**Background**

Car-body shops, foundries and palletising lines need a floor-mounted six-axis robot arm that carries spot-welding guns, castings and full layers of goods. The maker specialises in robots and sells through dealers, who install the arm in customers' cells and service it there. It will make 500 a year. The controller stands in a separate cabinet and isn't part of this job.

**Goals**

- Payload 270 kg, with its centre up to 150 mm beyond the tool flange.
- Reach 2,700 mm, measured horizontally from the first axis to the wrist centre.
- Stations all round the base, with no dead sector.
- The wrist bends at least 110° each way, and the tool turns at least 300° each way.
- At least 90°/s on the three main axes and 120°/s on the three wrist axes.
- Repeatability within 0.1 mm.
- The arm can stand still with the full load in any working position, and holds it if the power fails.
- If control of a main axis fails at full speed and load, the arm is stopped mechanically at the end of its travel. Parts may need renewing afterwards.
- A dealer's fitter can change any motor without taking the arm apart.

**Constraints**

- Mass at most 1,500 kg, for customers' floors and lifting gear.
- The fixed base, with its connectors, fits in 1.1 x 0.7 m of floor.
- Tool interface to ISO 9409-1, 160 mm bolt circle, M12 threads.
- Supply: three-phase 400 V, through drives in the cabinet.
- Two 12 mm air lines and a 24-pin signal line run from the base to the upper arm for the customer's tool.
- Protection IP54: dusty halls with splashing water.

# The design

**What the load asks of each axis**

The payload weighs 270 x 9.81 = 2,649 N. I set the links at 310 mm from axis 1 to axis 2, 1,135 mm to axis 3, then 250 mm up and 1,248 mm along to the wrist centre, and 255 mm on to the flange. Link weights below are estimates.

| Axis | Holding torque, worst case | Rated |
|---|---|---|
| 2 | about 14.4 kN m fully forward, before balancing | 6.75 kN m |
| 3 | 2,649 x 1.678 m = 4.45, plus 1.7 for the links: 6.2 kN m | 6.5 kN m |
| 4, 5 | 2,649 x 0.405 m = 1.07 kN m, plus less than 0.1 for the wrist's weight | 1.46 and 1.225 kN m |

Axis 1 needs no holding torque on a level floor, but it turns much inertia: 270 x 3.11² = 2,610 kg m² for the load alone. Its peak of 7.75 kN m accelerates that at 3 rad/s². Axis 6 has 1 kN m, which holds the load with its centre up to 0.37 m off that axis.

**Decisions**

1. **A gas strut helps axis 2.** Unaided, the axis would need more than twice its drive.
   - The strut pushes the arm back from either side of nearly upright. Fully forward, 195 bar on the 60 mm rod gives 55 kN at a lever of 175 mm, or 9.6 kN m. The drive is left with 4.8.
   - A coil spring with the same 40 to 55 kN over 148 mm of stroke must store 0.5 x 55 kN x 0.54 m = 14.9 kJ. At 800 MPa of shear that is about 58 kg of wire, twice the strut's estimated mass.
   - The barrel is 92 x 76 mm in S355. At the burst plug's 400 bar its bore sees 40 x (46² + 38²) / (46² - 38²) = 212 MPa, against 355 at yield.

2. **The lower arm has one leg.** Motor 2 sits in line with its axis, and its body reaches 365 mm from the middle plane. A second leg would have to pass outside it and carry another bearing at each end. The single leg is a hollow iron beam with 15 mm walls.

3. **Motors 5 and 6 sit behind the elbow.** In the wrist, their 26 kg would take axis 3 from 6.2 to 6.5 kN m, its whole rating, and their leads would twist with axis 4.
   - Two nested shafts run down the forearm instead. Mitre gears in the fork's root and a belt in each side of the fork carry the drives on.
   - The 20 mm inner shaft spans 721 mm between bearings. Its first critical speed is about 4,700 rpm, and axis 6 at full speed needs 210 / 6 x 102 = 3,570.
   - No cable passes axes 4 to 6, so axes 4 and 6 turn ±360°.

4. **Cycloidal reducers carry the links on their own bearings.** Only the wrist has a ball bearing as well, in the fork's other side.
   - Axes 2 and 3 have a ratio of 236, so 100°/s takes 3,930 rpm from motors wound for 4,000.
   - Axes 1 and 4 have hollow reducers, for the harness and the shafts, with a ground spur pair beside each. The pair on axis 1 has 0.06 mm of backlash. At the wrist centre that is 0.06 / 137.5 / 35.6 x 2,700 = 0.03 mm.
   - Reducer 4 alone carries forearm and load: 4.8 kN m of tilt at rest, and 7.2 with half a g more. I choose taper roller bearings good for 8.8.

5. **The forearm is aluminium.** In iron of the same wall its tube alone would gain 23 kg, and the fork more, further out. With half a g more, bending puts about 10 MPa into the tube's root. Its 20 mm wall lets the casting feed to the middle.

6. **The stop of axis 1 slides.** A fixed stop would take 6 to 7° off each end and leave a dead sector. The turret's nose pushes a steel dog 41 mm along a pin either way, so the axis reaches ±180° and meets its stop at 181°.

7. **Aluminium cups absorb a runaway.** They crush and are renewed; rubber would have to store the energy and throw the arm back.
   - A long cup folds by 40 mm at about 170 kN: 6.8 kJ.
   - Folded to +80°, the fork is only 3.3° from the arm's balancer lug. That end has a cup of 38 x 55 mm with an 18 mm bore: 880 mm² x 215 MPa = 189 kN at yield, in under 10 mm of stroke.
   - Axis 1 is capped at 90°/s, though its gearing allows 120. At 120 and full stretch it would bring an estimated 10 kJ. The cup takes 6.8 and the brake 12.8 kN m x 0.128 rad = 1.6, so 1.6 would be left for the drive and a dented nose, and more if the brake closed late.
   - A monitor in the cabinet, apart from the motion control, must cut the drive of axis 1 and drop its brake at 95°/s or past ±180°. The cabinet isn't part of this job, so its maker has still to be asked for this and for the closing of brake 2. The monitor leaves 10 x (95/120)² = 6.27 kJ. The 20 ms it may take add up to 7.75 kN m x 1.66 rad/s x 0.02 s = 0.26: 6.5 in all.

8. **The harness goes up the middle.** Fifteen leads and hoses pass a 100 mm tube in axis 1 and twist over 1.1 m. Four serve motors 1 and 2. The other eleven run outside the arm in a 42.5 mm conduit, where a dealer can reach them. A battery board in the base keeps the encoders counting while the cabinet is off.

**How the pieces are made, at 500 a year**

- **Base, turret, lower arm, elbow housing, wrist body:** ductile iron, sand cast. Cores form the closed rooms that a weldment would need many seams for. Machined faces get 4 mm of stock, and reducer seats are jig ground.
- **Forearm, fork covers, belt housing:** A356, sand cast. Both bores of axis 5 and its reducer's face are ground in one holding, because two quills in those bores centre the wrist.
- **Spur gears:** 16MnCr5, hobbed, case-hardened, then ground on the flanks to remove distortion.
- **Shafts and quills:** mostly C45, turned, with bearing seats ground. The outer shaft is induction hardened under its fast lip seal.
- **Tool flange:** 42CrMo4, turned, with screw heads sunk below the centring recess.
- **Brackets and steel plates:** laser-cut S235, bent where needed.
- **Bought:** motors with brakes and encoders, reducers, mitre gears, belts, bearings, seals and connectors.

**Assembly, from the floor up**

1. Press the cable tube into the base and fit the stop dog.
2. Press seal and hood into the bare turret, so that the force bypasses reducer 1's bearings. Add the reducer and set the turret on the base.
3. Hang the lower arm with reducer 2, then the elbow with reducer 3. Motors 1 to 3 each follow their reducer.
4. On the bench, put the shafts and wrist into the forearm. Centre the wrist with its quills, clock it with two diamond pins, then bolt it.
5. Bolt the forearm to reducer 4 and enter it into the elbow. Fit motors 4, 5 and 6.
6. Pin in the balancer uncharged, then charge it.
7. Fit harness and covers, fill the reducers with grease and the mitre gears' rooms with oil, and set the zeros: axis 1 by two pins that stand end to end, the others with a two-pin gauge.
8. Before the first loaded run, set the monitor of axis 1 and the closing of brake 2 in the cabinet.

For service, secure the arm against falling and rising first, because each brake leaves with its motor and the charged balancer can lift an unloaded arm. The arm and its model have no lock for this yet (item 2 below). For motors 4 to 6 the tool comes off first. Motor 5 comes off with its slotted plate, and the others on four flange screws.

**Check against the brief**

| Target | Verdict |
|---|---|
| 270 kg, 150 mm beyond the flange | Holding torque met on axes 4 to 6 by the sums above; axis 2 below. Axis 3 has only 5% in hand on estimated weights, so its links must be weighed before release; if they are too heavy, brake 3 must take its halts too. Tilt on the main bearings is worked out for reducer 4 only; on the others it is to be tested |
| Reach 2,700 mm | Met, with axis 2 at its stop of 80°: 310 + 1,118 + 1,273 = 2,701. With 1,230 mm along the forearm the links would add up to 2,700, but miss it by 17 at that stop |
| All round the base | Met, ±180° |
| Wrist travel | Met, ±125° and ±360° |
| Speeds | Met: 90, 100, 100, 166, 140 and 210°/s. Axis 1 is capped at just what is asked (decision 7). Full speed with full torque is for seconds only; heating to be tested |
| Repeatability 0.1 mm | To be tested |
| Standing still anywhere | Met, on axis 2 with the help of its brake. Leaning back with the loaded forearm thrown over takes about 8.5 kN m, and the drive is rated at 6.75. The cabinet must therefore close brake 2 at each halt that overloads the drive: it holds 17. Leaning about 40° forward takes the drive's whole rating, within the error of the estimated weights; to be tested |
| Holding without power | Met with the drive train whole: the brakes hold 72 x 236 = 17 kN m on axes 2 and 3, and at least 2.2 on axes 4 to 6. A broken belt would free axis 5 or 6, so nobody may stand under the load: see item 1 below |
| Runaway | To be tested on all three axes, on axis 3 once its folded end is put right (see the weak spots). On axis 1 the cup alone takes 6.8 kJ against the 6.5 that its monitor leaves (decision 7). That is close on an estimate, so a trial crash must prove it |
| Motor change | Missed on motors 2 and 3, which must wait for the lock in item 2 below; met on motors 1 and 4 to 6 |
| Mass 1,500 kg | Met, 1,360 kg |
| Base 1.1 x 0.7 m | Met, about 0.92 x 0.60 m |
| Tool flange, supply, user lines | Met: eleven M12 on 160 mm, 400 V motors, two 12 mm hoses and a 24-pin line to the elbow |
| IP54 | To be tested |

**Weak spots still open**

- From about +79° on axis 3, a side cover of the fork can meet the balancer lug at some angles of axis 4. The controller must bar that corner, but in a runaway it can't, and the cover strikes before the cup does. Before release, cover or lug must be cut back, or the cup must meet its block sooner.
- After a full-speed crash at the folded end, reducer 4 may need renewing. The cup's 190 to 275 kN at 0.2 m is 38 to 55 kN m, most of it tilt on a reducer good for 8.8. Whether its bearings and bolts still hold the load must be worked out before the trial crash.
- The elbow's gusset may hold a casting void in its inner wall, so the first castings are X-rayed there.

**To do next**

Both items hold up the release, as do the first weak spot above and the weighing of axis 3's links.

1. Run the belts of axes 5 and 6 under full load until they fail, and have dealers renew them well before that age.
2. Give axes 2 and 3 a bolt-on lock for any angle, sized for the arm with its full load and for the charged strut without it. Where it grips turret, lower arm and elbow, and what the castings bear there, has to be worked out.

design.py (build123d, millimetres) builds the pieces and their assembly, and ends with product, the parts list, where each made piece names the folder of its shop programs. Its other words: bodies: what moves as one, the first standing still; joins: how the copies of a body hold; joints: a tree, each at 0 in the pose drawn; stops: copies that meet at the end of a range; loops: pins that close a linkage; couples: gears, screws, belts and cables; springs: their two ends; cables: drawn only; order: each copy with the way it comes from, and how far; show: about six seconds of the product at work; stands: false if it is held, hung or bolted down; mounted: what a wall, door or bench holds; yearly: how many are made in a year; spec: the ratings, loads, sizes and flows of such a product; drives: what moves each axis; tools: tool points with their payload. Part 1 of 6:

FILE: design.py
"""Six-axis heavy payload robot arm: 270 kg, reach 2700, with a gas balancer on axis 2."""
import functools
import math
from collections import defaultdict
from typing import NamedTuple

from build123d import *


# ---------------------------------------------------------------- axes
SHOULDER_AHEAD, SHOULDER_HEIGHT = 310, 675
ARM_LENGTH, ELBOW_OFFSET, FOREARM_LENGTH, FLANGE_AHEAD = 1135, 250, 1248, 255  # they reach 2701 with axis 2 at 80 degrees
POSE = {"J1": 0, "J2": -30, "J3": 2, "J4": 0, "J5": 28, "J6": 0}
RANGE = {"J1": (-180, 180), "J2": (-60, 80), "J3": (-180, 80), "J4": (-360, 360), "J5": (-125, 125), "J6": (-360, 360)}
SPEED = {"J1": 90, "J2": 100, "J3": 100, "J4": 166, "J5": 140, "J6": 210}  # axis 1 is geared for 120, but capped so that one cup can take a runaway
SHOULDER = (-SHOULDER_AHEAD, SHOULDER_HEIGHT)

# ---------------------------------------------------------------- shop sizes
STOCK = 4  # left on cast faces that are machined
LEAD = 0.8  # lead-in of bores
EDGE = 0.5  # broken edges of turned pieces
TIGHT = 0.03  # of a large ball bearing in its seat
PILOT_PLAY = 0.06  # an h7 pilot in its H7 seat
LOOSE_PLAY = 0.2  # of a seat that is only milled
VENT = 3  # in the push-fit caps
SHEET, THICK_SHEET = 3, 6  # the thick one is tapped; both are bent at one thickness
GASKET, FOAM, SPACER = (2, 1.6), (6, 4), 10  # rubber on machined faces and foam on cast ones, free and fitted; the spacers that the screws clamp through
PITCH = {3: 0.5, 4: 0.7, 5: 0.8, 6: 1, 8: 1.25, 10: 1.5, 12: 1.75, 16: 2}  # ISO 261 coarse
CLEAR = {3: 3.4, 4: 4.5, 5: 5.5, 6: 6.6, 8: 9, 10: 11, 12: 13.5, 16: 17.5}  # ISO 273 medium
HEAD = {3: 5.5, 4: 7, 5: 8.5, 6: 10, 8: 13, 10: 16, 12: 18, 16: 24}  # ISO 4762
SINK = {5: 10, 6: 11, 8: 14, 10: 18, 12: 20, 16: 26}
CORD, CORD_GROOVE, CORD_DEPTH = 3, 4, 2.3  # O-rings, squeezed 23%
KEY, LOW_KEY, MOTOR_KEY = (6, 6, 20, 3.5), (6, 4, 20, 2.5), (10, 8, 40, 5)  # DIN 6885 A: width, height, length, depth in the shaft
# DIN 471, and DIN 472 for 32 and 68: thickness, groove, width opposite the gap, height of the lugs, their holes
CIRCLIP = {20: (1.2, 19, 2.6, 4, 2), 32: (1.2, 33.7, 3.2, 5.4, 2.5), 35: (1.5, 33, 3.9, 5.6, 2.5), 40: (1.75, 37.5, 4.4, 6, 2.5), 68: (2.5, 71, 6.1, 7.8, 3)}
WASHER, BONDED_SEAL = {6: (12, 6.4, 1.6), 10: (20, 10.5, 2)}, {5: (9, 5.7, 1), 8: (14, 8.7, 1), 10: (16, 10.7, 1.5)}  # outside, bore, thickness; the washers are ISO 7089
# Each of axes 2 to 6 has a reamed hole in both of its links. At the axis's zero they stand parallel, and one two-pin gauge enters both
GAUGE_PIN, GAUGE_DEPTH, GAUGE_SPAN = 8, 8, 110


def cos(a):
    return math.cos(math.radians(a))


def sin(a):
    return math.sin(math.radians(a))


def polar(r, a, at=(0, 0)):
    return at[0] + r * cos(a), at[1] + r * sin(a)


def ring(pcd, count, start=0, at=(0, 0)):
    return [polar(pcd / 2, start + 360 * k / count, at) for k in range(count)]


def clusters(outer, outer_step, inner, inner_step, start=90):
    """Three clusters of six bolts, four outside and two inside, between a reducer's cranks."""
    one = [(outer, k * outer_step) for k in (-1.5, -0.5, 0.5, 1.5)] + [(inner, k * inner_step) for k in (-0.5, 0.5)]
    return [polar(r, start + 120 * k + a) for k in range(3) for r, a in one]


def corners(x0, y0, x1, y1, r):
    """A rounded rectangle as its four corner circles."""
    return [(x0 + r, y0 + r, r), (x1 - r, y0 + r, r), (x1 - r, y1 - r, r), (x0 + r, y1 - r, r)]


def shifted(points, at=(0, 0), turn=0):
    return [(at[0] + x * cos(turn) - y * sin(turn), at[1] + x * sin(turn) + y * cos(turn), *rest) for x, y, *rest in points]


# ---------------------------------------------------------------- bought drives
class Plug(NamedTuple):
    """Circular, keyed and angled."""
    name: str
    kind: str
    thread: int
    pitch: float
    nut: float
    body: float
    length: float


LARGE_PLUG = Plug("Large power plug", "6-pin, 630 V 70 A, for motor, brake and earth", 40, 1.5, 46, 34, 50)
POWER_PLUG = Plug("Power plug", "8-pin, 630 V 30 A, for motor, brake and earth", 23, 1, 29, 29, 44)
SIGNAL_PLUG = Plug("Signal plug", "9-pin, for an encoder", 17, 1, 21, 21, 30)


class Motor(NamedTuple):
    name: str
    side: float  # flange, square
    flange: float
    flat: float  # width of the body's flats between the corner flutes
    stator: float  # flange face to the brake
    length: float  # flange face to the encoder
    encoder: tuple  # across, long
    pilot: float
    pcd: float
    screw: int
    shaft: tuple  # diameter, length
    key: tuple
    rotor: float
    torque: float
    kg: float
    plug: Plug


BIG = Motor("AC servo motor 180 frame, 400 V 7.5 kW 35.8 N m, 24 A, wound for 4000 rpm, with 24 V brake of 72 N m, absolute encoder and shaft seal", 180, 18, 114, 205, 265, (90, 45), 114.3, 200, 12, (35, 79), MOTOR_KEY, 100, 35.8, 32, LARGE_PLUG)
SMALL = Motor("AC servo motor 130 frame, 400 V 3 kW 14.3 N m, 9 A, wound for 4000 rpm, with 24 V brake of 22 N m, absolute encoder and shaft seal", 130, 12, 82, 140, 190, (70, 35), 110, 145, 8, (22, 55), KEY, 66, 14.3, 13, POWER_PLUG)
MOTOR_SPIGOT, PILOT_DEPTH, SHAFT_COLLAR = 4, 5, 6


class Bolts(NamedTuple):
    d: int
    points: list
    length: int
    sunk: float = 0  # depth of their heads in the reducer; 0 where it is tapped


class Reducer(NamedTuple):
    """Its output face is z = 0, and it reaches to -length."""
    rated: float  # N m for its full life; it bears 2.5 times as much at start and stop
    ratio: float
    side: str  # the way its output faces
    length: float
    carrier: float
    nose: float  # output face to the case
    flange: tuple  # diameter, from, to
    pilot: tuple  # diameter, length
    rear: float
    sleeve: tuple  # the input: diameter, bore, from, to
    case_bolts: Bolts
    carrier_bolts: Bolts
    kg: float
    gear_flange: tuple = ()  # on a hollow input: diameter, thread, bolt circle
    dowels: list = ()  # in the carrier's face
    blind: float = 0  # the depth of an input's bore that is closed toward the gears
    tilt: float = 0  # N m that its main bearings carry for its full life, where these are taper rollers


# The reducers have the ratings of catalogue units of their diameter; reducer 3 is the long build of its size, whose discs, cranks and pins are a third wider.
# Reducer 4 alone carries forearm, wrist and load, with 4.8 kN m of tilt at rest and 7.2 at half a g more: it is the long build on taper rollers, and reaches into the forearm's root.
# Each keyed input ends 1.5 or 2 short of the collar or bearing behind it. Their flanges, lengths and bolt circles are this robot's
R1 = Reducer(3100, 35.61, "-Z", 104, 330, 7, (436, 9, 43), (355, 22), 340, (138, 122, 20, 116), Bolts(16, ring(400, 16, 11.25), 45, 17), Bolts(16, ring(260, 18), 60), 80, (176, 8, 156))
R2 = Reducer(7000, 236, "-Y", 165, 300, 38, (395, 45, 85), (340, 28), 322, (55, 35, 100, 187), Bolts(16, ring(367, 24, 7.5), 130), Bolts(16, clusters(118, 15, 88, 20), 160, 31), 102, blind=75)
R3 = Reducer(6500, 236, "-Y", 168, 250, 40, (322, 42, 72), (280, 20), 266, (55, 35, 114, 212), Bolts(12, ring(300, 24, 7.5), 40, 13), Bolts(16, clusters(100, 17, 72, 24), 60), 70, blind=75)
R4 = Reducer(1470, 33.62, "-X", 103, 232, 6, (304, 22, 47), (250, 18), 238, (80, 56, 1, 115), Bolts(10, [polar(138, 5 + 22.5 * k) for k in (-4, -3, -2, -1, 0, 1, 4, 5, 6, 7, 9)], 120), Bolts(12, ring(186, 12, 15), 110, 17), 42, (116, 6, 98), tilt=8800)
R5 = Reducer(1225, 145.6, "+Y", 74, 170, 11, (222, 13, 38), (186, 16), 176, (32, 20, 20, 77), Bolts(8, ring(204, 16, 11.25), 30, 9), Bolts(10, ring(132, 12, 15), 50), 14, dowels=ring(132, 2))
R6 = Reducer(1000, 102, "-X", 76, 140, 7, (192, 9, 28), (160, 16), 150, (30, 20, 30, 117.5), Bolts(8, ring(174, 16, 11.25), 25, 9), Bolts(8, clusters(56, 17, 41, 30, 0), 20), 10)
REDUCERS = {1: R1, 2: R2, 3: R3, 4: R4, 5: R5, 6: R6}
GEAR_FLANGE, GEAR_RECESS, GEAR_WIDTH, GEAR_4_RING = 10, 2, 27, 70  # the ring seals centre gear 4 on its input
TUBE_SEAL, INPUT_SEAL, CENTRE_SEAL, SHAFT_SEAL, TRUNNION_SEAL = (110, 130, 12), (55, 72, 9), (60, 80, 8), (45, 62, 8), (80, 110, 10)  # DIN 3760
SLEEVE_SEAL, INPUT_SEAL_DEPTH = TRUNNION_SEAL, 17  # in the carrier of reducer 4, on its hollow input; from a big motor's flange to the floor under its seal
FAST_SEALS = (INPUT_SEAL, SHAFT_SEAL)  # they run at motor speed on thick shafts, and are of fluoro rubber
QUILL_SEAL, WRIST_SEAL, SEAL_TRACK = (25, 42, 7), (30, 42, 7), (20, 25, 12.5)  # behind a pulley the lip runs on a ring that is pressed on the shaft
# The flanks of both spur pairs are ground to ISO 1328 grade 5 after hardening. Each pair has twice this backlash, which is 0.03 at full reach on axis 1
MODULE, BACKLASH = 2.5, 0.03
TEETH_1, TEETH_4 = (22, 110), (25, 95)  # pinion, centre gear
MITRE_MODULE, MITRE_TEETH, MITRE_WIDTH, MITRE_FRONT, MITRE_BACK = 3, 24, 14, 27, 51
SHIM, SHIM_OUTSIDE = 1, {20: 28, 35: 45}  # DIN 988, before and behind each mitre gear; their thicknesses are chosen in tenths to set its mesh
MITRE_SEAT = (MITRE_FRONT - SHIM, MITRE_BACK + SHIM)
BELT_PITCH, BELT_WIDTH, PULLEY_TEETH, PULLEY_Z = 8, 20, 28, (13, 39)  # HTD 8M
TENSIONER, TENSIONER_Z, TENSIONER_AT = (42, 25, 6), (15, 37), (-48, -52)  # roller, hub, throw; its screw stands so far from the cross shaft
END_WASHER = (28, 3)  # DIN 440
# Axes 1 to 3 overrun into aluminium cups, which fold up and are then renewed. A long one gives way by 40 at about 170 kN, a short one by 22 at about 65 kN.
CUP_D, CUP_FLOOR, LONG_CUP, SHORT_CUP, CUP_SCREW = 32, 5, (60, 18), (36, 26), (8, 16)  # cups: length, bore
# Folded to 80 degrees, the fork is 3.3 degrees from the arm's lug. That end of axis 3 has a thick cup, which gives way by 7 at 190 to 275 kN and, with the brake, stops it short of the lug.
# Its seat and the elbow's block are cast, so its length is chosen in halves of a millimetre to stand 1 from the block at 80 degrees
THICK_CUP, THICK_CUP_D = (55, 18), 38

# ---------------------------------------------------------------- base
PLATE = [(-358, -293, 115), (385, -293, 25), (385, 293, 25), (-358, 293, 115)]
PLATE_Z, FOOT_FROM, PLATE_EDGE, BLEND = (5, 35), (180, 140), 4, 8
BELL = [(325, 35), (292, 35, 30), (288, 140, 260), (251, 228, 6), (238, 228, 3), (234, 218, 3), (180, 218, 3), (177, 232)]  # radius, height
FLOOR_LEDGE = (244, 15, 37)  # radius, from, to
BELL_ROOM = [(272, -10), (272, FLOOR_LEDGE[1]), FLOOR_LEDGE[:2], (*FLOOR_LEDGE[::2], 4), (271, FLOOR_LEDGE[2] + 2, 4), (268, 132, 240), (238, 194, 14), (152, 194, 2), (150, 188), (110, 188), (108, 194)]
BASE_TOP, DECK_UNDER, R1_FACE = 228, 192, 225
NECK, BOX = (200, -160, 400, 160), (372, -235, 477, 235)
BOX_Z, BOX_WALL, BOX_WINDOW = (12, 203), 20, (-198, 44, 198, 170)
SERVICE_BOX, SERVICE_TOP, SERVICE_WINDOW = (-150, 150, 150, 296), 176, (-112, 62, 112, 148)
FLOOR_HOLES = [(sx * x, sy * y) for sx in (-1, 1) for sy in (-1, 1) for x, y in ((305, 186), (268, 218), (230, 254))[sx > 0:]]  # beside the neck there is room for two only
FLOOR_DOWELS = [(sx * 272, sy * 256) for sx in (-1, 1) for sy in (-1, 1)]
STOP_BLOCK = [(195, [(258, 148), (348, 148), (400, 112)]), (244, [(258, 148), (305, 148), (365, 116)])]  # z and half its plan; the turret's nose passes over it
# The turret's nose pushes the dog along its pin by the horn, which alone stands above the ears. Beyond 181 degrees a cup, wholly backed by an ear, folds between the two.
# Its 170 kN then put 5.1 kN m into the guide: 135 MPa on the bushes and 600 in the pin. The track's rear wall takes the horn's side thrust
DOG_TRACK, DOG_FLOOR, DOG_WALL, DOG_PLAY = (250, -116, 355, 116), 174, 16, 0.3
DOG_WIDTH, DOG_BOSS, DOG_BUSH, DOG_CUPS, DOG_PARKED = 30, (60, 68), (40, 44, 20), (328, 228), 33  # boss: diameter, length; the bushes are ISO 3547
HORN_NOSE, HORN_FLANK, HORN_TOP = (313, 9), 335, 264  # x and radius of its nose; x where its flanks, which lie as the turret's nose does, reach the dog's width
DOG_PIN, DOG_PIN_Y, PIN_BOSS, DOG_PIN_SCREW = (283, 206, 40), (-132, 163), (255, 140, 311, 164, 235), 156  # pin: x, z, diameter; boss: x, y, x, y, top
EAR_HOLES, TRACK_DRAIN = [(x, s * 132) for x in (273, 305) for s in (-1, 1)], (335, 177)
DOG_TRAVEL = DOG_TRACK[3] - DOG_WIDTH / 2 - LONG_CUP[0]
ZERO_1, ZERO_PIN, ZERO_PIN_Z = (-266, 0), (10, 30), (208, 239)  # a pin in the base and one in the turret's nose stand end to end at the zero of axis 1
# Old grease leaves reducer 1 at its lowest place, between cable tube and carrier, by a sump in the deck and a gallery to a plug on the far side
DRAIN, DRAIN_PLUG, DRAIN_RIB, SUMP = (0, 206), (16, 1.5, 10), (34, 156, 268), (67, 94, 7, 198.5)  # plug: thread, pitch, length; rib: diameter, from, to; sump: from, to, radius, floor
FLOOR_SCREWS, EARTH, EARTH_FACE = ring(516, 8, 22.5), (165, 100), 398
HARNESS_WEB, HARNESS_WAY = (300, 316, 66), (0, 99)  # across the neck, for the cable clamp: from, to, half its width
PLATE_SCREWS = [(y, z) for y in (-215, -72, 72, 215) for z in (28, 186)]
SERVICE_SCREWS = [(x, z) for x in (-130, 0, 130) for z in (49, 161)]
CABLE_TUBE = (110, 100, 118, 412)  # outside, bore, collar, top
TUBE_NOSE = (106, 403, 410)  # the cone that opens the lip of the turret's seal as it comes down: small diameter, from, to
HOOD_D, HOOD_SEAT, HOOD_TOP = 137, 418, 446

# ---------------------------------------------------------------- turret
TURRET_PROFILE = [(241, 264), (241, 295), (270, 295, 3), (270, 338, 6), (256, 346, 20), (232, 385, 30), (224, 408, 6)]
TURRET_ROOM = [(173.5, 250), (173.5, 314, 6), (246, 314, 12), (206, 383, 14), (104, 383, 6), (100, 370)]
R1_SEAT, TURRET_DECK = 268, 408
SKIRT_ANGLE, NOSE_UNDER, NOSE_TOP, NOSE_ROOT = 34, 247, 273, (-283, 289)
NOSE = [(-335, -18, 8), (-243, -48), (-243, 48), (-335, 18, 8)]
PAD, PAD_Z, PAD_HOLES = (88, 170, 190, 270), (305, 347), [(sx * x, 327) for sx in (-1, 1) for x in (110, 170)]
TURRET_NECK = [(335, -266, -150, 150, 95), (400, -341, -122, 120, 75), (450, -398, -100, 95, 50), (505, -459, -96, 72, 30), (560, -478, -95, 62, 16)]  # z, front, near, far, corner
NECK_BACK, NECK_WALL = -90, 20
APRON = [(332, [(-243, -112, 20), (-104, -244, 14), (-60, -120, 5), (-200, -20, 5)]), (403, [(-322, -98, 20), (-100, -238, 14), (-60, -120, 5), (-260, -20, 5)])]
APRON_ARCH = ([(200, 332), (268, 332), (268, 338), (250, 378), (200, 378)], 205, 246)  # the ring's cone, where it comes through the apron: profile, from, to
DOME_RIB = (-160, 14, [(-60, 400), (-146, 400), (-100, 474), (-60, 474)])  # x, thickness, outline
RING_D, RING_Y, RING_RIM, RING_MARK = 420, (-97, 65), (432, 12), (117, -37, -8)  # mark: angle, from, to
DOME = [(208, 400), (168, 555, 40), (146, 575, 20), (136, 625, 6), (118, 625, 6), (128, 566, 20), (150, 547, 30), (188, 400)]
REAR_WALL = [(20, 340), (208, 340), (235, 412, 60), (330, 505, 40), (330, 620, 40), (214, 648, 8), (214, 682, 5), (81, 682, 16), (20, 600, 20)]
REAR_WALL_Y, REAR_HOLES = (-170, -132), [(171, 665), (201, 665)]
CONDUIT_HOLE, CONDUIT_HOLE_D = (155, 474), (58, 92)
REAR_PIVOT, REAR_BOSS = (255, 562), (144, -185.5, -92)
MOTOR_1_ANGLE, MOTOR_1_FACE, MOTOR_2_FACE = 70, 465, 55
MOTOR_1 = polar(MODULE * sum(TEETH_1) / 2, MOTOR_1_ANGLE)
R2_FACE = -140
J2_STOPS = ((215, 1, -88, -20), (15, -1, -96, -58))  # the ring's two stop blocks: their angle, seen from the arm's side, the way that each is pushed, from, to
J2_STOP, OVERRUN = [(200, -15), (251, -15, 5), (251, 13, 10), (196, 54)], 10  # degrees past its range at which the arm has folded a cup flat; from full speed it stops within 7
TURRET_PAD = (-92, 345, -32, 400, -248)  # for the conduit bracket: x, z, x, z, face

# ---------------------------------------------------------------- lower arm: x to the rear, z along it from axis 2
SHOULDER_HUB, SHOULDER_HUB_Y, ELBOW_HUB, ELBOW_HUB_Y = 416, (-183, -107), 326, -220
LUG, LUG_R, LUG_RECESS, LUG_FLOOR = (-186, 14), 86, 126, -309
ARM_FRONT = [(-250, 102), (-212, 226), (-174, 356), (-140, 505), (-123, 630), (-119, 740), (-130, 855), (-148, 990)]
ARM_REAR = [(157, 990), (144, 855), (133, 740), (127, 630), (126, 505), (130, 335)]
ARM_THROAT = (-10, 204)
ARM_OUTER = [(-120, -306), (0, -335), (300, -392), (600, -419), (830, -411), (1135, -360), (1320, -317)]  # z, y
ARM_INNER = [(-120, -122), (60, -120), (150, -104), (230, -72), (300, -66), (390, -98), (490, -154), (600, -203), (740, -231), (850, -243), (940, -242), (1040, -229), (1135, -226), (1320, -226)]
ARM_CHAMFER, ARM_WALL, HUB_TOP = 12, 15, (-25, 345, 105)
ARM_SEAM = (26, 4, 1, 70, 660)  # the seam on the front face: from the outer face, width, height, from, to
SLOT_Y, SLOT_R, SLOT_ANGLES, EAR_RIM = (-297, -183), 55, (-79, 45), (72, 196, 318, 7)  # the rim of the inner ear: inside radius, from, to, height
EAR_PAD, EAR_PLAY = 70, 0.1  # each ear has a pad that is faced so far from the balancer's spacers; the pin's screw draws that play shut
RING_CLEARANCE, FRONT_PAD, FRONT_PAD_Y = 256, [(-199, 200, 14), (-209, 162, 7)], -72
RECESS, CAP_SEAT, CAP_Y, R3_FACE, R3_WEB = 292, 280, (-297, -289), -240, -272
ARM_BOSSES = [(-92, 828, 40, -421), (92, 832, 40, -421), (-142, 350, 42, -411), (-142, 212, 44, -410)]  # x, z, diameter, face
ARM_PADS = [(-8, 278, -414, -1), (8, 930, -414, 1)]  # for the conduit plates: x, z, face, the way the plate points
ARM_WINDOWS = [(0, 430, 100), (5, 830, 100)]  # core prints on the inner face
J2_LUG, J3_LUG = (218, 262, -130, -52), (172, 232, -255, -170)  # radii, from, to
J2_CUPS = [(239, -72, angle, 15) for angle in (94, 116)]  # each seat's radius, y and angle, and how far it leans inward
J3_CUPS = [(201, -189, 248, 17), (198, -195, 301, 8)]  # the first is the thick cup's, which meets the block squarely and near its root
GAUGE_2, GAUGE_3 = -145, -240

# ---------------------------------------------------------------- elbow: -x along the forearm, z up from axis 3
FOREARM_AXIS = (0, ELBOW_OFFSET)
R3_SEAT, MOTOR_3_FACE = -168, -20
HUB_PROFILE = [(161, -172), (161, -85, 10), (129, -44, 10), (100, -42)]
R4_FACE, R4_SEAT, GEAR_CASE_BACK, PARTITION = -332, -285, -166, 22
ELBOW_NOSE = [(159, -289), (159, -262, 4), (150, -254, 4), (150, -162)]
GUSSET = [(-60, -149, -60, -62), (10, -188, -108, -18), (90, -233, -165, 42), (160, -262, -176, 104)]  # z, front, back, far side
CHEEK_Y = (-162, -143)
CHEEK = [(-255, 140), (-150, 60), (60, 100), (62, 243, 30), (15, 283, 80), (-40, 310, 80), (-165, 335, 30), (-235, 300, 40)]
CHEEK_WINDOW = [(-30, 240, 14), (-112, 286, 22)]
CHEEK_POCKET = [(-80, 208, 4), (-72, 166, 4), (-20, 184, 4)]
CHEEK_DISH, FRONT_HOLE = (-205, 165, 104), (-65, 44, 40)
CHEEK_PADS = [[(-121, 219), (-82, 219)], [(25, 244)]]
J3_BLOCK = [(-192, 104, 5), (-150, 80, 2), (-114, 126, 2), (-146, 160, 5)]
J3_BLOCK_Y = -213
TOP_PAD, GAUGE_PAD = (-184, -30, -112, 30, 452), (-232, 425)
MOTOR_4_ANGLE, BELT_ANGLE, REAR_BELT = 55, -25, 148
MOTOR_4 = polar(MODULE * sum(TEETH_4) / 2, MOTOR_4_ANGLE, FOREARM_AXIS)
BEARING_PLATE, MOTOR_PLATE_THICK, MOTOR_5_FACE, MOTOR_6_FACE = 16, 10, -91, 0
HOUSING_SCREWS, PLATE_ONLY_SCREWS = [(-77, -28), (-77, 28), (74, -56), (74, 56)], [(225, -28), (225, 28)]
HOUSING_HALF, HOUSING_ROOM, HOUSING_DOWELS = 62, 46, [(20, -54), (184, 52)]
HOUSING_DOWEL, HOUSING_DOWEL_DEPTH, DOWEL_SLIDE = (6, 20), 10, 1  # in the housing the second dowel has a slot that points at the first, so much longer each way
SLIDE_SCREWS, SLIDE_SLOT, SLIDE = [(REAR_BELT + x, y) for x in (-36, 36) for y in (-73, 73)], 7.2, (6, 3)  # motor 5 slides so far in to take its belt, and so far out to tension it
JACK_LUG, BELT_WINDOW = (228, 238, 9), (92, 6, 168, 29)  # lug: from, to, half its width
USER_PAD, CLIP_PADS = (-256, 218, -196, 254, 161), [(-253, -60, 88), (-192, 112, 100)]

# ---------------------------------------------------------------- forearm: from the wrist centre, x to the rear
FORK_R, CROTCH, FORK_BACK = 111, 208, 330
NEAR_Y, NEAR_FLOOR, NEAR_INSIDE, COVER_SPAN, NEAR_POCKET = -189, -162, -148, 290, 102
FAR_Y, FAR_INSIDE, LAND = 162, 118, (104, 0.3)  # reducer 5's face is ground in one plane, square to both bores of axis 5: how far back, how deep
NEAR_BELT, FAR_BELT = 268, 348  # the cross shafts behind axis 5
FAR_QUILL_BOSS = (120, 90)  # the wall of the far quill's bore between tube and cheek: diameter, from
FAR_OUTLINE = [(0, 0, FORK_R), (300, -81, 30), (FAR_BELT, 0, 80), (300, 81, 30)]
TUBE = [(420, 103), (500, 104), (896, 119)]  # x, radius
ROOT = [(119, 896, 6), (122, 904), (139, 904, 5), (139, 938)]
FOREARM_WALL, ROOT_BORE, ROOT_RECESS = 17, 130, 252  # the nose of reducer 4 turns in the recess
TUBE_WALL = 20  # the risers at root and bulkhead feed it to its middle
FAR_POCKET = [(95, 180), (95, 137, 8), (140, 131, 30), (196, 92, 6), (212, 128, 10), (282, 128, 8), (282, 180)]
DRIVE_QUILL, DRIVE_COLLAR, DRIVE_MOUTH = (84, 394, 456, 435), (88, 3), 89  # diameter, from, to, its screw; its collar seats in the bore's countersunk mouth
CARRIER_5_SINK, CARRIER_5_DOWEL, DOWEL_DEPTH, PULL_THREAD = (21, 14), (8, 40), 15, (5, 8)  # the dowels are drawn out by the thread in their outer end
DIAMOND_NOSE = (7.94, 16, 6, 30)  # the carrier dowel's end in the reducer: over its lands, length, across its relief, angle of the flats
DOWEL_OVERSIZE, GROOVED_OVERSIZE = 0.02, 0.04  # over their holes: a dowel ground to p6, and a grooved pin, whose ridges are left off
GAUGE_4, GAUGE_5, GAUGE_6 = 916, 145, -241
QUILL_BOSS_TOP, QUILL_SCREW_SEAT, COVER_SCREW_SEAT, TRUNNION_BOSS = 112, 101, 105, (112, 2)
FORK_PAD, TUBE_BOSS, CROTCH_BOSS = (288, 0, 46, -124), (680, 34, 18, 115), (-122, -88, 22, 190)  # the tube's: x, angle from the top, diameter, radius; the crotch's: y, z, diameter, face
CHEEK_BOSS, CHEEK_RIB = (382, 76, 28, -174), [(374, -156), (393, -156), (404, -66), (374, -66)]  # above and below, behind the near cheek: x, z, diameter, face
COVER_PROFILE = [(109, 0), (109, 7, 5), (58, 23, 30), (0, 23)]  # radius, height over the seam
COVER_ROOM = [(0, 18), (56, 18, 20), (91, 5, 4), (92.1, -30)]
COVER_LIP, COVER_RING, COVER_SCREW_DEPTH, COVER_SCREWS = 24, 8, 17, (30, 145, 260)  # the O-ring stops short of the screw holes
FAR_COVER_FLANGE, FAR_COVER_HEIGHT, FAR_COVER_RIM = 8, 49, 16
FAR_COVER_SCREWS = [polar(FORK_R - 8, a) for a in (110, 157, 203, 250)] + [(x, s * (FORK_R - 8)) for x in (70, 180, 290) for s in (-1, 1)] + [polar(72, a, (FAR_BELT, 0)) for a in (-35, 35)]

# ---------------------------------------------------------------- wrist
WRIST_NOSE = [(103, -207), (104, -199), (110, -197, 3), (110, -150, 5), (70, -146, 8), (68, -60)]
WRIST_HUB = [(92, -148), (92, -104, 6), (80, -96, 6), (80, -40, 10), (100, 10, 30), (104, 44, 6), (111, 50, 3), (111, 84)]
WRIST_ROOM = [(51, -150), (51, -111), (43, -111), (43, -104), (62, -98, 8), (62, -20, 20), (70, 26, 6), (86, 28, 3), (86, 59), (89, 62), (89, 90)]
WRIST_RIBS, WRIST_BOSS_FACE, R5_SEAT, R6_SEAT, QUILL_SEAT = (-54, 0, 54), -144, 80, -203, -114
WRIST_COLUMN, WRIST_BOSS, WRIST_RIDGE = (-76, -66, 26), (-96, -84, 16, 8), (-30, 14, 3)  # in the pockets between the ribs: x, y, diameter, height; along the webs: y, width, height
FLANGE_D, FLANGE_THICK, FLANGE_PCD, FLANGE_RECESS = 200, 27, 160, (100, 8)  # ISO 9409-1-160
R6_FACE, REAR_ROOM = -231, 2  # the rooms of reducers 5 and 6 are bored so much clear of their cases, round and behind
QUILL_D, QUILL_FLANGE, QUILL_PCD, QUILL_LENGTHS = 80, (110, 10), 96, (114, 66)
BALL_6004, BALL_6008, BALL_6908, BALL_6916, BALL_6826 = (20, 42, 12), (40, 68, 15), (40, 62, 12), (80, 110, 16), (130, 165, 18)
BALL_6804 = (20, 32, 7)
TRUNNION_Y = -117  # inner side of the 6916
NEEDLE_20 = (20, 26, 20)  # HK2020-2RS
SHAFT_D, QUILL_HEADS = 20, 5
JAW_COUPLING = (55, 30, 18)  # size 24/28: outside, a hub's length, the gap between the hubs
JAWS, JAW_ROOT, SPIDER_BORE = 4, 34, 27  # on each hub; the diameter inside them

# ---------------------------------------------------------------- balancer: z from the arm's pin to the turret's
# A nitrogen strut with 40 ml of oil in it, which wets piston and rod. Barrel and hollow rod hold 1.62 l of gas at its longest, where it is charged to 140 bar (40 kN),
# and 1.2 l at 80 degrees: 195 bar, 55 kN and 9.6 kN m at rest, 270 bar after a fast move from 45 C, and 300 bar if that ends in a crushed cup.
# Its piston stays 5 from the gland with the arm upright, and 19 from the cap with a cup folded flat.
BALANCER_Y, GAS_BAR = -240, 400
EYE_D, EYE_WIDTH, EYE_FLAT, EYE_NECK, STUD = 100, 106, 56, 28, (16, 1.5, 17)  # stud: thread, pitch, length
EYE_BEARING, EYE_SHOULDER, EYE_SPACER = (50, 75, 35, 28, 66), 68, (56, 37)  # GE 50, ISO 12240-1: bore, outside, widths of both rings, sphere
BARREL, BARREL_Z, SHROUD_END, SHROUD_BORE = (92, 76), (80, 390), 460, 84
# Cap and gland are screwed into the barrel alike. From each of its ends: the thread's length, the cone that leads the O-ring in, that ring, and the spigot's end
BARREL_THREAD, BARREL_CONE, SPIGOT_RING, SPIGOT, BACK_UP = (80, 2, 26), (29, 36), 41, 45, 1.5
CAP_ROOM, GLAND_FROM = (60, 86), BARREL_Z[1] - SPIGOT  # diameter, floor
PORTS, PORT_SEAT, GAS_WAYS = [(y, 68) for y in (-21, 0, 21)], (20, 34), (5, 17)  # under the barrel's cap; seat and ways: diameter, x
PORT_FITTINGS = {"Pressure gauge": (18, 12), "Filling valve": (16, 10, 6), "Burst plug": (16, 7, 6)}  # head: across, high, its socket
ROD_D, ROD_BORE, PISTON_Z, PISTON_THREAD = 60, (48, 352), (312, 328), (56, 1.5)
ROD_SEAL, SEAL_GROOVE, ROD_SEAL_Z, OIL_ROOM = (ROD_D, 68, 6), 6.5, (358, 373), (64, 367, 370)  # seal: rod, groove, height; the room between the two is filled with oil
ROD_BUSH, GLAND_BUSH, WIPER = (ROD_D, 65, 20), 383, (ROD_D, 68, 7)  # the bush is ISO 3547
WIPER_Z = GLAND_BUSH + ROD_BUSH[2]
SLEEVE_D, SLEEVE_ROOT, SLEEVE_WALL, RIB_PITCH, SLEEVE_Z = 78, 64, 1.2, 12, (WIPER_Z + WIPER[2], 650, 664)  # a bellows, which folds into the gland's shroud: its lip, and its cuff from and to
COLLAR_D, COLLAR_NOSE, COLLAR_END, COLLAR_SCREW, SLEEVE_BAND = 80, 76, 694, 679, (82, 1, 10)  # band: bore, thickness, width
PIN_D, PIN_LENGTHS, PIN_HEAD, PIN_CAPS, PIN_CAP_HEIGHT, PIN_SCREW = 50, (149, 175), (70, 8), (112, 100), 13, -18  # front and rear
PIN_CAP_RIM, PIN_CAP_ROOM = 7, (60, 10)  # the room: across, deep

# ---------------------------------------------------------------- harness
CONDUIT, CONDUIT_BORE, CONDUIT_BEND = 42.5, 36.3, 128  # corrugated, size 36; its least bend is three diameters
GUARD_D, CLAMP_HEIGHT, CLAMP_WIDTH, CLAMP_FOOT, CLAMP_SCREWS, CLIP_TAB = 56, 26, 28, 6, 60, (30, 23)  # tab: aside, up
# The rear clamp lies on one sloping line with the middle of the turret's hole, and a quarter turn of that radius leads from it to the low clamp.
# The top clamp hangs under a shelf and looks outward, so that the elbow's loop keeps that radius from -180 to 80 degrees
LOW_CLAMP, REAR_CLAMP, TOP_CLAMP, ARM_CLAMP = (-72, 455), (-222, 459), (-96, -255), (10, 66)
LOW_TURN, REAR_TURN, TOP_TURN = 84, 101, 20  # of the line through a clamp's two screws
SHELF_TILT, SHELF_UNDER, SHELF_SCREWS = 30, 348, [(-94, 378), (-68, 378)]  # the top bracket is measured along its shelf and square to it
HEAVY_CONNECTORS, HEAVY_SCREWS = [(-120, 142), (-120, 70)], [(u, v) for u in (-65, 65) for v in (-16, 16)]  # size 24B, holes 130 x 32
# Each lead runs unbroken from the base's connectors to its plug: its diameter, its place in the clamps of axis 1, and its place in the conduit, which they fill to 64%
LEADS = {
    "power 1": (14, (-8.5, 28.5)), "power 2": (14, (26.5, 14)), "power 3": (14, (-26, -14.5), (-4, -10)),
    "power 4": (8, (-27, 18.5), (3.5, 13)), "power 5": (8, (12.5, 30.5), (1, 1)), "power 6": (8, (18.5, -27.5), (13, 4)),
    "signal 1": (5, (6, 15)), "signal 2": (5, (5.5, 0)), "signal 3": (5, (-15.5, -31), (-6.5, 0.5)),
    "signal 4": (5, (16.5, -11), (5, -14.5)), "signal 5": (5, (-34, 3.5), (6, 6.5)), "signal 6": (5, (3, -34.5), (-14, -6.5)),
    "user": (8, (32.5, -6), (-13.5, 1.5)), "air 1": (12, (-12.5, 4.5), (10, -6)), "air 2": (12, (-3, -16.5), (-6.5, 9.5)),
}
CABLE_CLAMP, EDGE_GUARD = (112, 4, 16), (88, 12)  # flange, its thickness, length in the hole; bore, length in the tube
CLIP_TURNS, USER_THREAD, AIR_THREAD = (0, 135), 28, 22
BASE_USER, BASE_AIR = (0, 140), [(55, 140), (100, 140)]
ELBOW_USER, ELBOW_AIR = (-252, 196), [(-217, 196), (-185, 196)]
BOARD, BOARD_HOLES, STANDOFF = (120, 72, 1.6), [(u, v) for u in (-55, 55) for v in (-31, 31)], 8
CELLS, CELL_PEGS = [(-26, 20), (-26, 0)], [(2.75, 6), (49.23, -6)]  # each AA holder's plus pin, and its two pegs from there


# ================================================================ shapes that the pieces are built from
UNIT = {"X": Vector(1, 0, 0), "Y": Vector(0, 1, 0), "Z": Vector(0, 0, 1)}


def spot(axis, at, level):
    """The point at a level along X, Y or Z; at holds its other two coordinates, in order."""
    rest = list(at[:2])
    rest.insert("XYZ".index(axis), level)
    return Vector(*rest)


def level_plane(axis, level):
    return {"X": Plane.YZ.offset(level), "Y": Plane.XZ.offset(-level), "Z": Plane.XY.offset(level)}[axis]


def outward(side):
    return 1 if side[0] == "+" else -1


def place(side, at, level, turn=0):
    """A frame at that spot whose z points to that side, and whose x is turned by so many degrees."""
    return Plane(spot(side[1], at, level), x_dir=spot(side[1], polar(1, turn), 0), z_dir=UNIT[side[1]] * outward(side)).location


def outline(points):
    """A face from corners (x, y) or (x, y, radius)."""
    ends, edges = [], []
    for k, (x, y, *r) in enumerate(points):
        here = Vector(x, y)
        back, on = ((Vector(*points[i % len(points)][:2]) - here).normalized() for i in (k - 1, k + 1))
        if r and r[0]:
            half = back.get_angle(on) / 2
            reach = r[0] * cos(half) / sin(half)
            ends.append((here + back * reach, here + on * reach))
            edges.append(Edge.make_three_point_arc(ends[-1][0], here + (back + on).normalized() * (r[0] / sin(half) - r[0]), ends[-1][1]))
        else:
            ends.append((here, here))
    edges += [Edge.make_line(a[1], b[0]) for a, b in zip(ends, ends[1:] + ends[:1]) if (a[1] - b[0]).length > 1e-6]
    return Face(Wire(edges))


def tangents(circles):
    """For circles (x, y, r) in counter-clockwise order: the angle at which a band round them leaves each."""
    return [math.degrees(math.atan2(b[1] - a[1], b[0] - a[0]) - math.acos((a[2] - b[2]) / math.dist(a[:2], b[:2]))) for a, b in zip(circles, circles[1:] + circles[:1])]


def hull(circles, grow=0):
    """The face inside a band round those circles."""
    circles = [(x, y, r + grow) for x, y, r in circles]
    if len(circles) == 1:
        return Face(Wire.make_circle(circles[0][2], Plane((*circles[0][:2], 0))))
    leaves, edges = tangents(circles), []
    for k, (a, b) in enumerate(zip(circles, circles[1:] + circles[:1])):
        sweep = (leaves[k] - leaves[k - 1]) % 360
        edges.append(Edge.make_three_point_arc(*(polar(a[2], leaves[k - 1] + sweep * f, a) for f in (0, 0.5, 1))))
        edges.append(Edge.make_line(polar(a[2], leaves[k], a), polar(b[2], leaves[k], b)))
    return Face(Wire(edges))


def rounded(x0, y0, x1, y1, r=0):
    return outline([(x0, y0, r), (x1, y0, r), (x1, y1, r), (x0, y1, r)])


def sector(r0, r1, a0, a1, at=(0, 0)):
    arc = lambda r, start, end: Edge.make_three_point_arc(*(polar(r, a, at) for a in (start, (start + end) / 2, end)))
    return Face(Wire([arc(r1, a0, a1), Edge.make_line(polar(r1, a1, at), polar(r0, a1, at)), arc(r0, a1, a0), Edge.make_line(polar(r0, a0, at), polar(r1, a0, at))]))

def slab(axis, face, start, end, edge=0, taper=0):
    """The face extruded from one level to another; edge rounds the rim at the end, taper is draft."""
    way = UNIT[axis] * math.copysign(1, end - start)
    face = level_plane(axis, start) * face
    with BuildPart() as part:
        extrude(face if face.normal_at().dot(way) > 0 else -face, amount=abs(end - start), taper=taper)
        if edge:
            fillet(part.faces().sort_by(Axis((0, 0, 0), way))[-1].outer_wire().edges(), edge)
    return part.part


def drum(axis, at, d, start, end, edge=0, taper=0):
    return slab(axis, hull([(*at[:2], d / 2)]), start, end, edge, taper)


def spun(axis, profile, at=(0, 0), closed=False):
    """A profile of (radius, level) or (radius, level, fillet), revolved; it runs in to the axis at both ends unless closed."""
    points = profile if closed else [(0, profile[0][1])] * bool(profile[0][0]) + list(profile) + [(0, profile[-1][1])] * bool(profile[-1][0])
    across = {"X": Vector(0, 0.6, 0.8), "Y": Vector(0.8, 0, 0.6), "Z": Vector(0.6, 0.8, 0)}[axis]
    plane = Plane(spot(axis, at, 0), x_dir=across, z_dir=across.cross(UNIT[axis]))
    with BuildPart() as part:
        revolve(plane * outline(points), Axis(plane.origin, UNIT[axis]))
    return part.part


def lofted(axis, sections, ruled=False):
    """A solid through sections (level, face)."""
    with BuildPart() as part:
        loft([level_plane(axis, level) * (face if face.normal_at().Z > 0 else -face) for level, face in sections], ruled=ruled)
    return part.part


def ring_of(d, bore, z0, z1):
    return spun("Z", [(bore / 2, z0), (d / 2, z0), (d / 2, z1), (bore / 2, z1)], closed=True)


# ================================================================ machined features; side is where the tool comes from, top and floor are levels along it
class Seat(NamedTuple):
    """A round face, recess or bore. hole: what is already open inside it; cored: the wall is cast with stock; fit: it has a lead-in; ground: the jig grinder takes its wall to H7, right down to the floor."""
    name: str
    side: str
    d: float
    top: float
    floor: float
    hole: float = 0
    at: tuple = (0, 0)
    cored: bool = False
    fit: bool = False
    ground: bool = False

    def tools(self):
        r, down = self.d / 2, -outward(self.side)
        mouth = [(r + LEAD, self.top), (r, self.top + down * LEAD)] if self.fit else [(r, self.top)]
        return [spun(self.side[1], [*mouth, (r, self.floor)], self.at)]


class Flat(NamedTuple):
    """A face or pocket inside a band round circles. band: only so wide a rim has metal; fit: it has a lead-in."""
    name: str
    side: str
    circles: list
    top: float
    floor: float
    band: float = 0
    cored: bool = False
    fit: bool = False

    def tools(self):
        axis = self.side[1]
        mouth = [slab(axis, hull(self.circles, LEAD), self.top, self.top - outward(self.side) * LEAD, taper=45)] if self.fit else []
        return [slab(axis, hull(self.circles), self.top, self.floor), *mouth]


class Spigot(NamedTuple):
    """A lip that is left standing: all round it is cut away to width. groove: the level of an O-ring's groove in it."""
    name: str
    side: str
    circles: list
    top: float
    floor: float
    width: float
    groove: float

    def tools(self):
        axis, half = self.side[1], CORD_GROOVE / 2
        return [slab(axis, hull(self.circles, self.width), self.top, self.floor) - slab(axis, hull(self.circles), self.top, self.floor),
                slab(axis, hull(self.circles, 1), self.groove - half, self.groove + half) - slab(axis, hull(self.circles, -CORD_DEPTH), self.groove - half, self.groove + half)]


class Between(NamedTuple):
    """Two round faces that look at each other, cut from behind through the hole in the upper one."""
    name: str
    side: str
    d: float
    top: float
    floor: float
    hole: float
    at: tuple

    def tools(self):
        return [drum(self.side[1], self.at, self.d, self.top, self.floor)]


class Holes(NamedTuple):
    """Drilled holes. sink: a counterbore's diameter and floor; ream: H7; mouth: a countersink's diameter."""
    name: str
    side: str
    points: list
    d: float
    top: float
    floor: float
    sink: tuple = ()
    ream: bool = False
    mouth: float = 0

    def tools(self):
        r, down = self.d / 2, -outward(self.side)
        mouth = [(self.sink[0] / 2, self.top), (self.sink[0] / 2, self.sink[1]), (r, self.sink[1])] if self.sink else [(r, self.top)]
        if self.mouth:
            mouth = [(self.mouth / 2, self.top), (r, self.top + down * (self.mouth / 2 - r))]
        point = [(0, self.floor + down * 0.3 * self.d)] if self.d > 26 else []
        one = spun(self.side[1], [*mouth, (r, self.floor), *point])
        return [Pos(spot(self.side[1], p, 0)) * one for p in self.points]


class Tapped(NamedTuple):
    """Tapped holes; a blind one is drilled three pitches deeper than its thread."""
    name: str
    side: str
    points: list
    d: float
    top: float
    depth: float
    through: bool = False
    fine: float = 0

    @property
    def pitch(self):
        return self.fine or PITCH[self.d]

    def tools(self):
        down, core = -outward(self.side), (self.d - self.pitch) / 2
        end = self.top + down * self.depth
        one = spun(self.side[1], [(self.d / 2, self.top), (self.d / 2, end)] + [(core, end), (core, end + down * 3 * self.pitch)] * (not self.through))
        return [Pos(spot(self.side[1], p, 0)) * one for p in self.points]


class Slanted(NamedTuple):
    """A tapped hole at an angle, drilled in a jig: it runs down the z of its frame."""
    name: str
    frame: Location
    hole: Tapped

    def tools(self):
        return [self.frame * tool for tool in self.hole.tools()]


class Keyway(NamedTuple):
    """Broached in a bore on the z axis, toward +x."""
    width: float
    reach: float
    start: float
    end: float

    def tools(self):
        return [slab("Z", rounded(0, -self.width / 2, self.reach, self.width / 2), self.start, self.end)]


def hub_keyway(bore, key, start, end):
    return Keyway(key[0], bore / 2 + key[1] - key[3] + 0.3, start, end)


def key_seat(shaft, key, middle):
    """The milled seat of a parallel key, on the +x side of a shaft along z."""
    width, _, length, depth = key
    return Flat("Key seat", "+X", [(0, middle + s * (length - width) / 2, width / 2) for s in (-1, 1)], shaft / 2, shaft / 2 - depth)


def machine(features):
    """Cuts those features out of the piece that is being built."""
    for drilled in (False, True):
        tools = [tool for feature in features if isinstance(feature, (Holes, Tapped, Slanted)) == drilled for tool in feature.tools()]
        if tools:
            add(tools, mode=Mode.SUBTRACT)


def motor_mount(name, side, motor, face, at=(0, 0), turn=0, hole=0, depth=0, sealed=False, play=0):
    """A motor's pilot and its four blind tapped holes. sealed: the spigot's end squeezes an O-ring on the pilot's floor; play: the pilot is only milled."""
    floor = face - outward(side) * (MOTOR_SPIGOT + CORD_DEPTH if sealed else PILOT_DEPTH)
    return [Seat(f"{name} pilot", side, motor.pilot + play, face, floor, hole, at, fit=True, ground=not play),
            Tapped(f"{name} screws", side, ring(motor.pcd, 4, 45 + turn, at), motor.screw, face, depth or 2 * motor.screw)]


def input_seal_seat(name, face, at=(0, 0)):
    """Behind a big motor's pilot: the seat of the lip seal on the input gear, and the gear's way through the wall."""
    floor = face - INPUT_SEAL_DEPTH
    return [Seat(f"{name} seal seat", "+Y", INPUT_SEAL[1], face - MOTOR_SPIGOT - CORD_DEPTH, floor, 52, at, fit=True), Seat(f"{name} shaft way", "+Y", 60, floor, floor - 12, 52, at)]


def gauge_hole(side, at, top):
    return Holes("Gauge hole", side, [at], GAUGE_PIN, top, top - outward(side) * GAUGE_DEPTH, ream=True)


def cup_screw(side, at, top):
    return Tapped("Cup screw", side, [at], CUP_SCREW[0], top, CUP_SCREW[1] - CUP_FLOOR + 3)


def plug_holes(name, side, points, top, depth):
    return Tapped(name, side, points, 10, top, depth, True, fine=1)  # for DIN 906 M10x1


# ================================================================ base
QUADRANTS = [(sx, sy) for sx in (-1, 1) for sy in (-1, 1)]
FEET = [shifted(corners(-114, -86, 114, 86, 12), (sx * (FOOT_FROM[0] + 106), sy * (FOOT_FROM[1] + 78))) for sx, sy in QUADRANTS]
BASE_CUTS = [
    *[Flat("Feet", "-Z", foot, -STOCK, 0) for foot in FEET],
    Seat("Bolt face", "-Z", 292, DECK_UNDER - STOCK, DECK_UNDER, 212),
    Seat("Top face", "+Z", 362, BASE_TOP + STOCK, BASE_TOP, 100),
    Seat("Reducer 1 seat", "+Z", R1.carrier, BASE_TOP, R1_FACE, 100, fit=True, ground=True),
    Seat("Cable tube bore", "+Z", CABLE_TUBE[0], R1_FACE, DECK_UNDER, CABLE_TUBE[0] - 2 * STOCK, fit=True, ground=True),
    Flat("Dog track", "+Z", corners(*DOG_TRACK, 11), STOP_BLOCK[1][0], DOG_FLOOR, cored=True),
    Holes("Carrier bolts", "+Z", R1.carrier_bolts.points, CLEAR[16], BASE_TOP + STOCK, DECK_UNDER - STOCK),
    Holes("Floor bolts", "+Z", FLOOR_HOLES, 24, PLATE_Z[1] + 2, -STOCK, (38, PLATE_Z[1] - 3)),
    Holes("Floor dowels", "+Z", FLOOR_DOWELS, 12, PLATE_Z[1], -STOCK, ream=True),
    Holes("Zero pin", "+Z", [ZERO_1], ZERO_PIN[0], 221, ZERO_PIN_Z[0], ream=True),
    Holes("Dog pin", "+Y", [DOG_PIN[:2]], DOG_PIN[2], PIN_BOSS[3], DOG_PIN_Y[0], ream=True),
    Tapped("Dog pin screw", "+Z", [(DOG_PIN[0], DOG_PIN_SCREW)], 6, PIN_BOSS[4], 10, True),
    Tapped("Stop block holes", "+Z", EAR_HOLES, 6, STOP_BLOCK[1][0], 10),
    Holes("Track drain", "+Y", [TRACK_DRAIN], 8, NECK[3], DOG_TRACK[3] - 6),
    Flat("Sump", "+Z", [(DRAIN[0], y, SUMP[2]) for y in SUMP[:2]], R1_FACE, SUMP[3]),
    Holes("Grease gallery", "+Y", [DRAIN], DRAIN_PLUG[0] - DRAIN_PLUG[1], DRAIN_RIB[2], SUMP[1]),
    Tapped("Drain plug", "+Y", [DRAIN], DRAIN_PLUG[0], DRAIN_RIB[2], 14, fine=DRAIN_PLUG[1]),
    Tapped("Floor cover screws", "-Z", FLOOR_SCREWS, 6, FLOOR_LEDGE[1], 13),
    Tapped("Earth screw", "+X", [EARTH], 6, EARTH_FACE, 14),
    Tapped("Connector plate screws", "+X", PLATE_SCREWS, 6, BOX[2], 12),
    Tapped("Service cover screws", "+Y", SERVICE_SCREWS, 6, SERVICE_BOX[3], 13),
]


def foot_blend(wall, way):
    """The section of the blend between the plate and a wall that faces that way."""
    top, toe, heel = PLATE_Z[1], wall + way * BLEND, wall - way * 2
    return outline([(heel, top - 2), (toe, top - 2), (toe, top), (wall, top, BLEND), (wall, top + BLEND), (heel, top + BLEND)])


def base_skin():
    with BuildPart() as skin:
        add(spun("Z", [(325, PLATE_Z[0] + 1), *BELL]))
        add(slab("Z", rounded(-400, PLATE[0][1], 400, PLATE[2][1]), 0, 300), mode=Mode.INTERSECT)
        add(slab("Z", outline(PLATE), *PLATE_Z, edge=PLATE_EDGE))
        for sx in (-1, 1):
            for sy in (-1, 1):
                corner = slab("Z", outline([(sx * FOOT_FROM[0], sy * FOOT_FROM[1], 20), (sx * 420, sy * FOOT_FROM[1]), (sx * 420, sy * 320), (sx * FOOT_FROM[0], sy * 320)]), -STOCK, PLATE_Z[0])
                add(corner & slab("Z", outline(PLATE), -STOCK, PLATE_Z[0]))
        add(slab("Z", rounded(*NECK, 6), *BOX_Z, edge=4))
        add(slab("Z", rounded(*BOX, 6), *BOX_Z, edge=4))
        for s in (-1, 1):
            add(slab("X", foot_blend(s * NECK[3], s), NECK[0], BOX[0]))
        add(slab("Y", foot_blend(BOX[0], -1), BOX[1] + 6, BOX[3] - 6))
        add(slab("Z", rounded(*SERVICE_BOX, 6), PLATE_Z[0] + 10, SERVICE_TOP, edge=4))
        block = lofted("Z", [(z, outline([(x, -y) for x, y in half] + half[::-1])) for z, half in STOP_BLOCK], ruled=True)
        add(block - slab("Z", rounded(230, DOG_TRACK[1] + STOCK, DOG_TRACK[2] - STOCK, DOG_TRACK[3] - STOCK, 11), BOX_Z[1], 250))
        add(slab("Z", rounded(*PIN_BOSS[:4], 5), DOG_FLOOR, PIN_BOSS[4], edge=3))
        add(slab("Z", hull(corners(*DOG_TRACK, 11), -STOCK), 250, DOG_FLOOR + STOCK), mode=Mode.SUBTRACT)
        add(drum("Y", DRAIN, *DRAIN_RIB, edge=3))
        add(slab("Y", outline([(-280, 180), (-240, 180), (-240, 221), (-279, 221, 3)]), -14, 14))  # zero mark
        notch = slab("Y", outline([(-36, 234), (-5, 190, 4), (5, 190, 4), (36, 234)]), -226, -290)  # it drains the trough round the reducer
        add(notch & slab("X", outline([(-226, 240), (-290, 240), (-290, 186), (-226, 219)]), -40, 40), mode=Mode.SUBTRACT)
    return skin.part


def base_room():
    with BuildPart() as room:
        add(spun("Z", [*BELL_ROOM, (CABLE_TUBE[0] / 2 - STOCK, 194), (CABLE_TUBE[0] / 2 - STOCK, 245)]))
        add(slab("X", rounded(NECK[1] + 20, 40, NECK[3] - 20, BOX_Z[1] - 20, 15), 150, BOX[0] + 30))
        add(slab("X", rounded(BOX[1] + 12, BOX_Z[0] + 10, BOX[3] - 12, BOX_Z[1] - 10, 8), BOX[0] + 14, BOX[2] - BOX_WALL))
        add(slab("X", rounded(*BOX_WINDOW, 12), BOX[2] - 30, BOX[2] + 20))
        add(slab("Y", rounded(*SERVICE_WINDOW, 12), 150, SERVICE_BOX[3] + 20))
        web = slab("Z", rounded(HARNESS_WEB[0], -HARNESS_WEB[2], *HARNESS_WEB[1:], 6), *BOX_Z)
        add(web - drum("X", HARNESS_WAY, CABLE_TUBE[1], NECK[0], NECK[2]), mode=Mode.SUBTRACT)
        add(slab("Z", rounded(DOG_TRACK[0] - DOG_WALL, NECK[1], DOG_TRACK[2] + DOG_WALL, NECK[3]), BOX_Z[1], DOG_FLOOR - DOG_WALL, edge=6), mode=Mode.SUBTRACT)
        add(drum("Y", DRAIN, *DRAIN_RIB), mode=Mode.SUBTRACT)
        add(drum("X", EARTH, 22, BOX[0], EARTH_FACE, edge=2), mode=Mode.SUBTRACT)
    return room.part


@functools.cache
def base_casting():
    with BuildPart() as casting:
        add(base_skin())
        add(base_room(), mode=Mode.SUBTRACT)
    return casting.part


def make_base():
    with BuildPart() as base:
        add(base_casting())
        machine(BASE_CUTS)
    return base.part


# ================================================================ turret
R2_SEAT = R2_FACE + R2.flange[2]
REAR_PIN_SEAT = REAR_BOSS[1] - EYE_BEARING[2] - 2 * EYE_SPACER[1]  # the pin's head clamps the bearing and its spacers to the boss
PIN_FLOOR = REAR_PIN_SEAT + PIN_LENGTHS[1] + 1.5
TURRET_PLUGS, RING_PLUGS = [polar(170, a) for a in (5, 125)], [polar(150, a, SHOULDER) for a in (60, 210)]
LOW_BRACKET_SCREWS, REAR_BRACKET_SCREWS, REAR_PAD_Y = [(-76, 374), (-48, 374)], [(208, 434), (208, 462)], REAR_WALL_Y[0] - 6
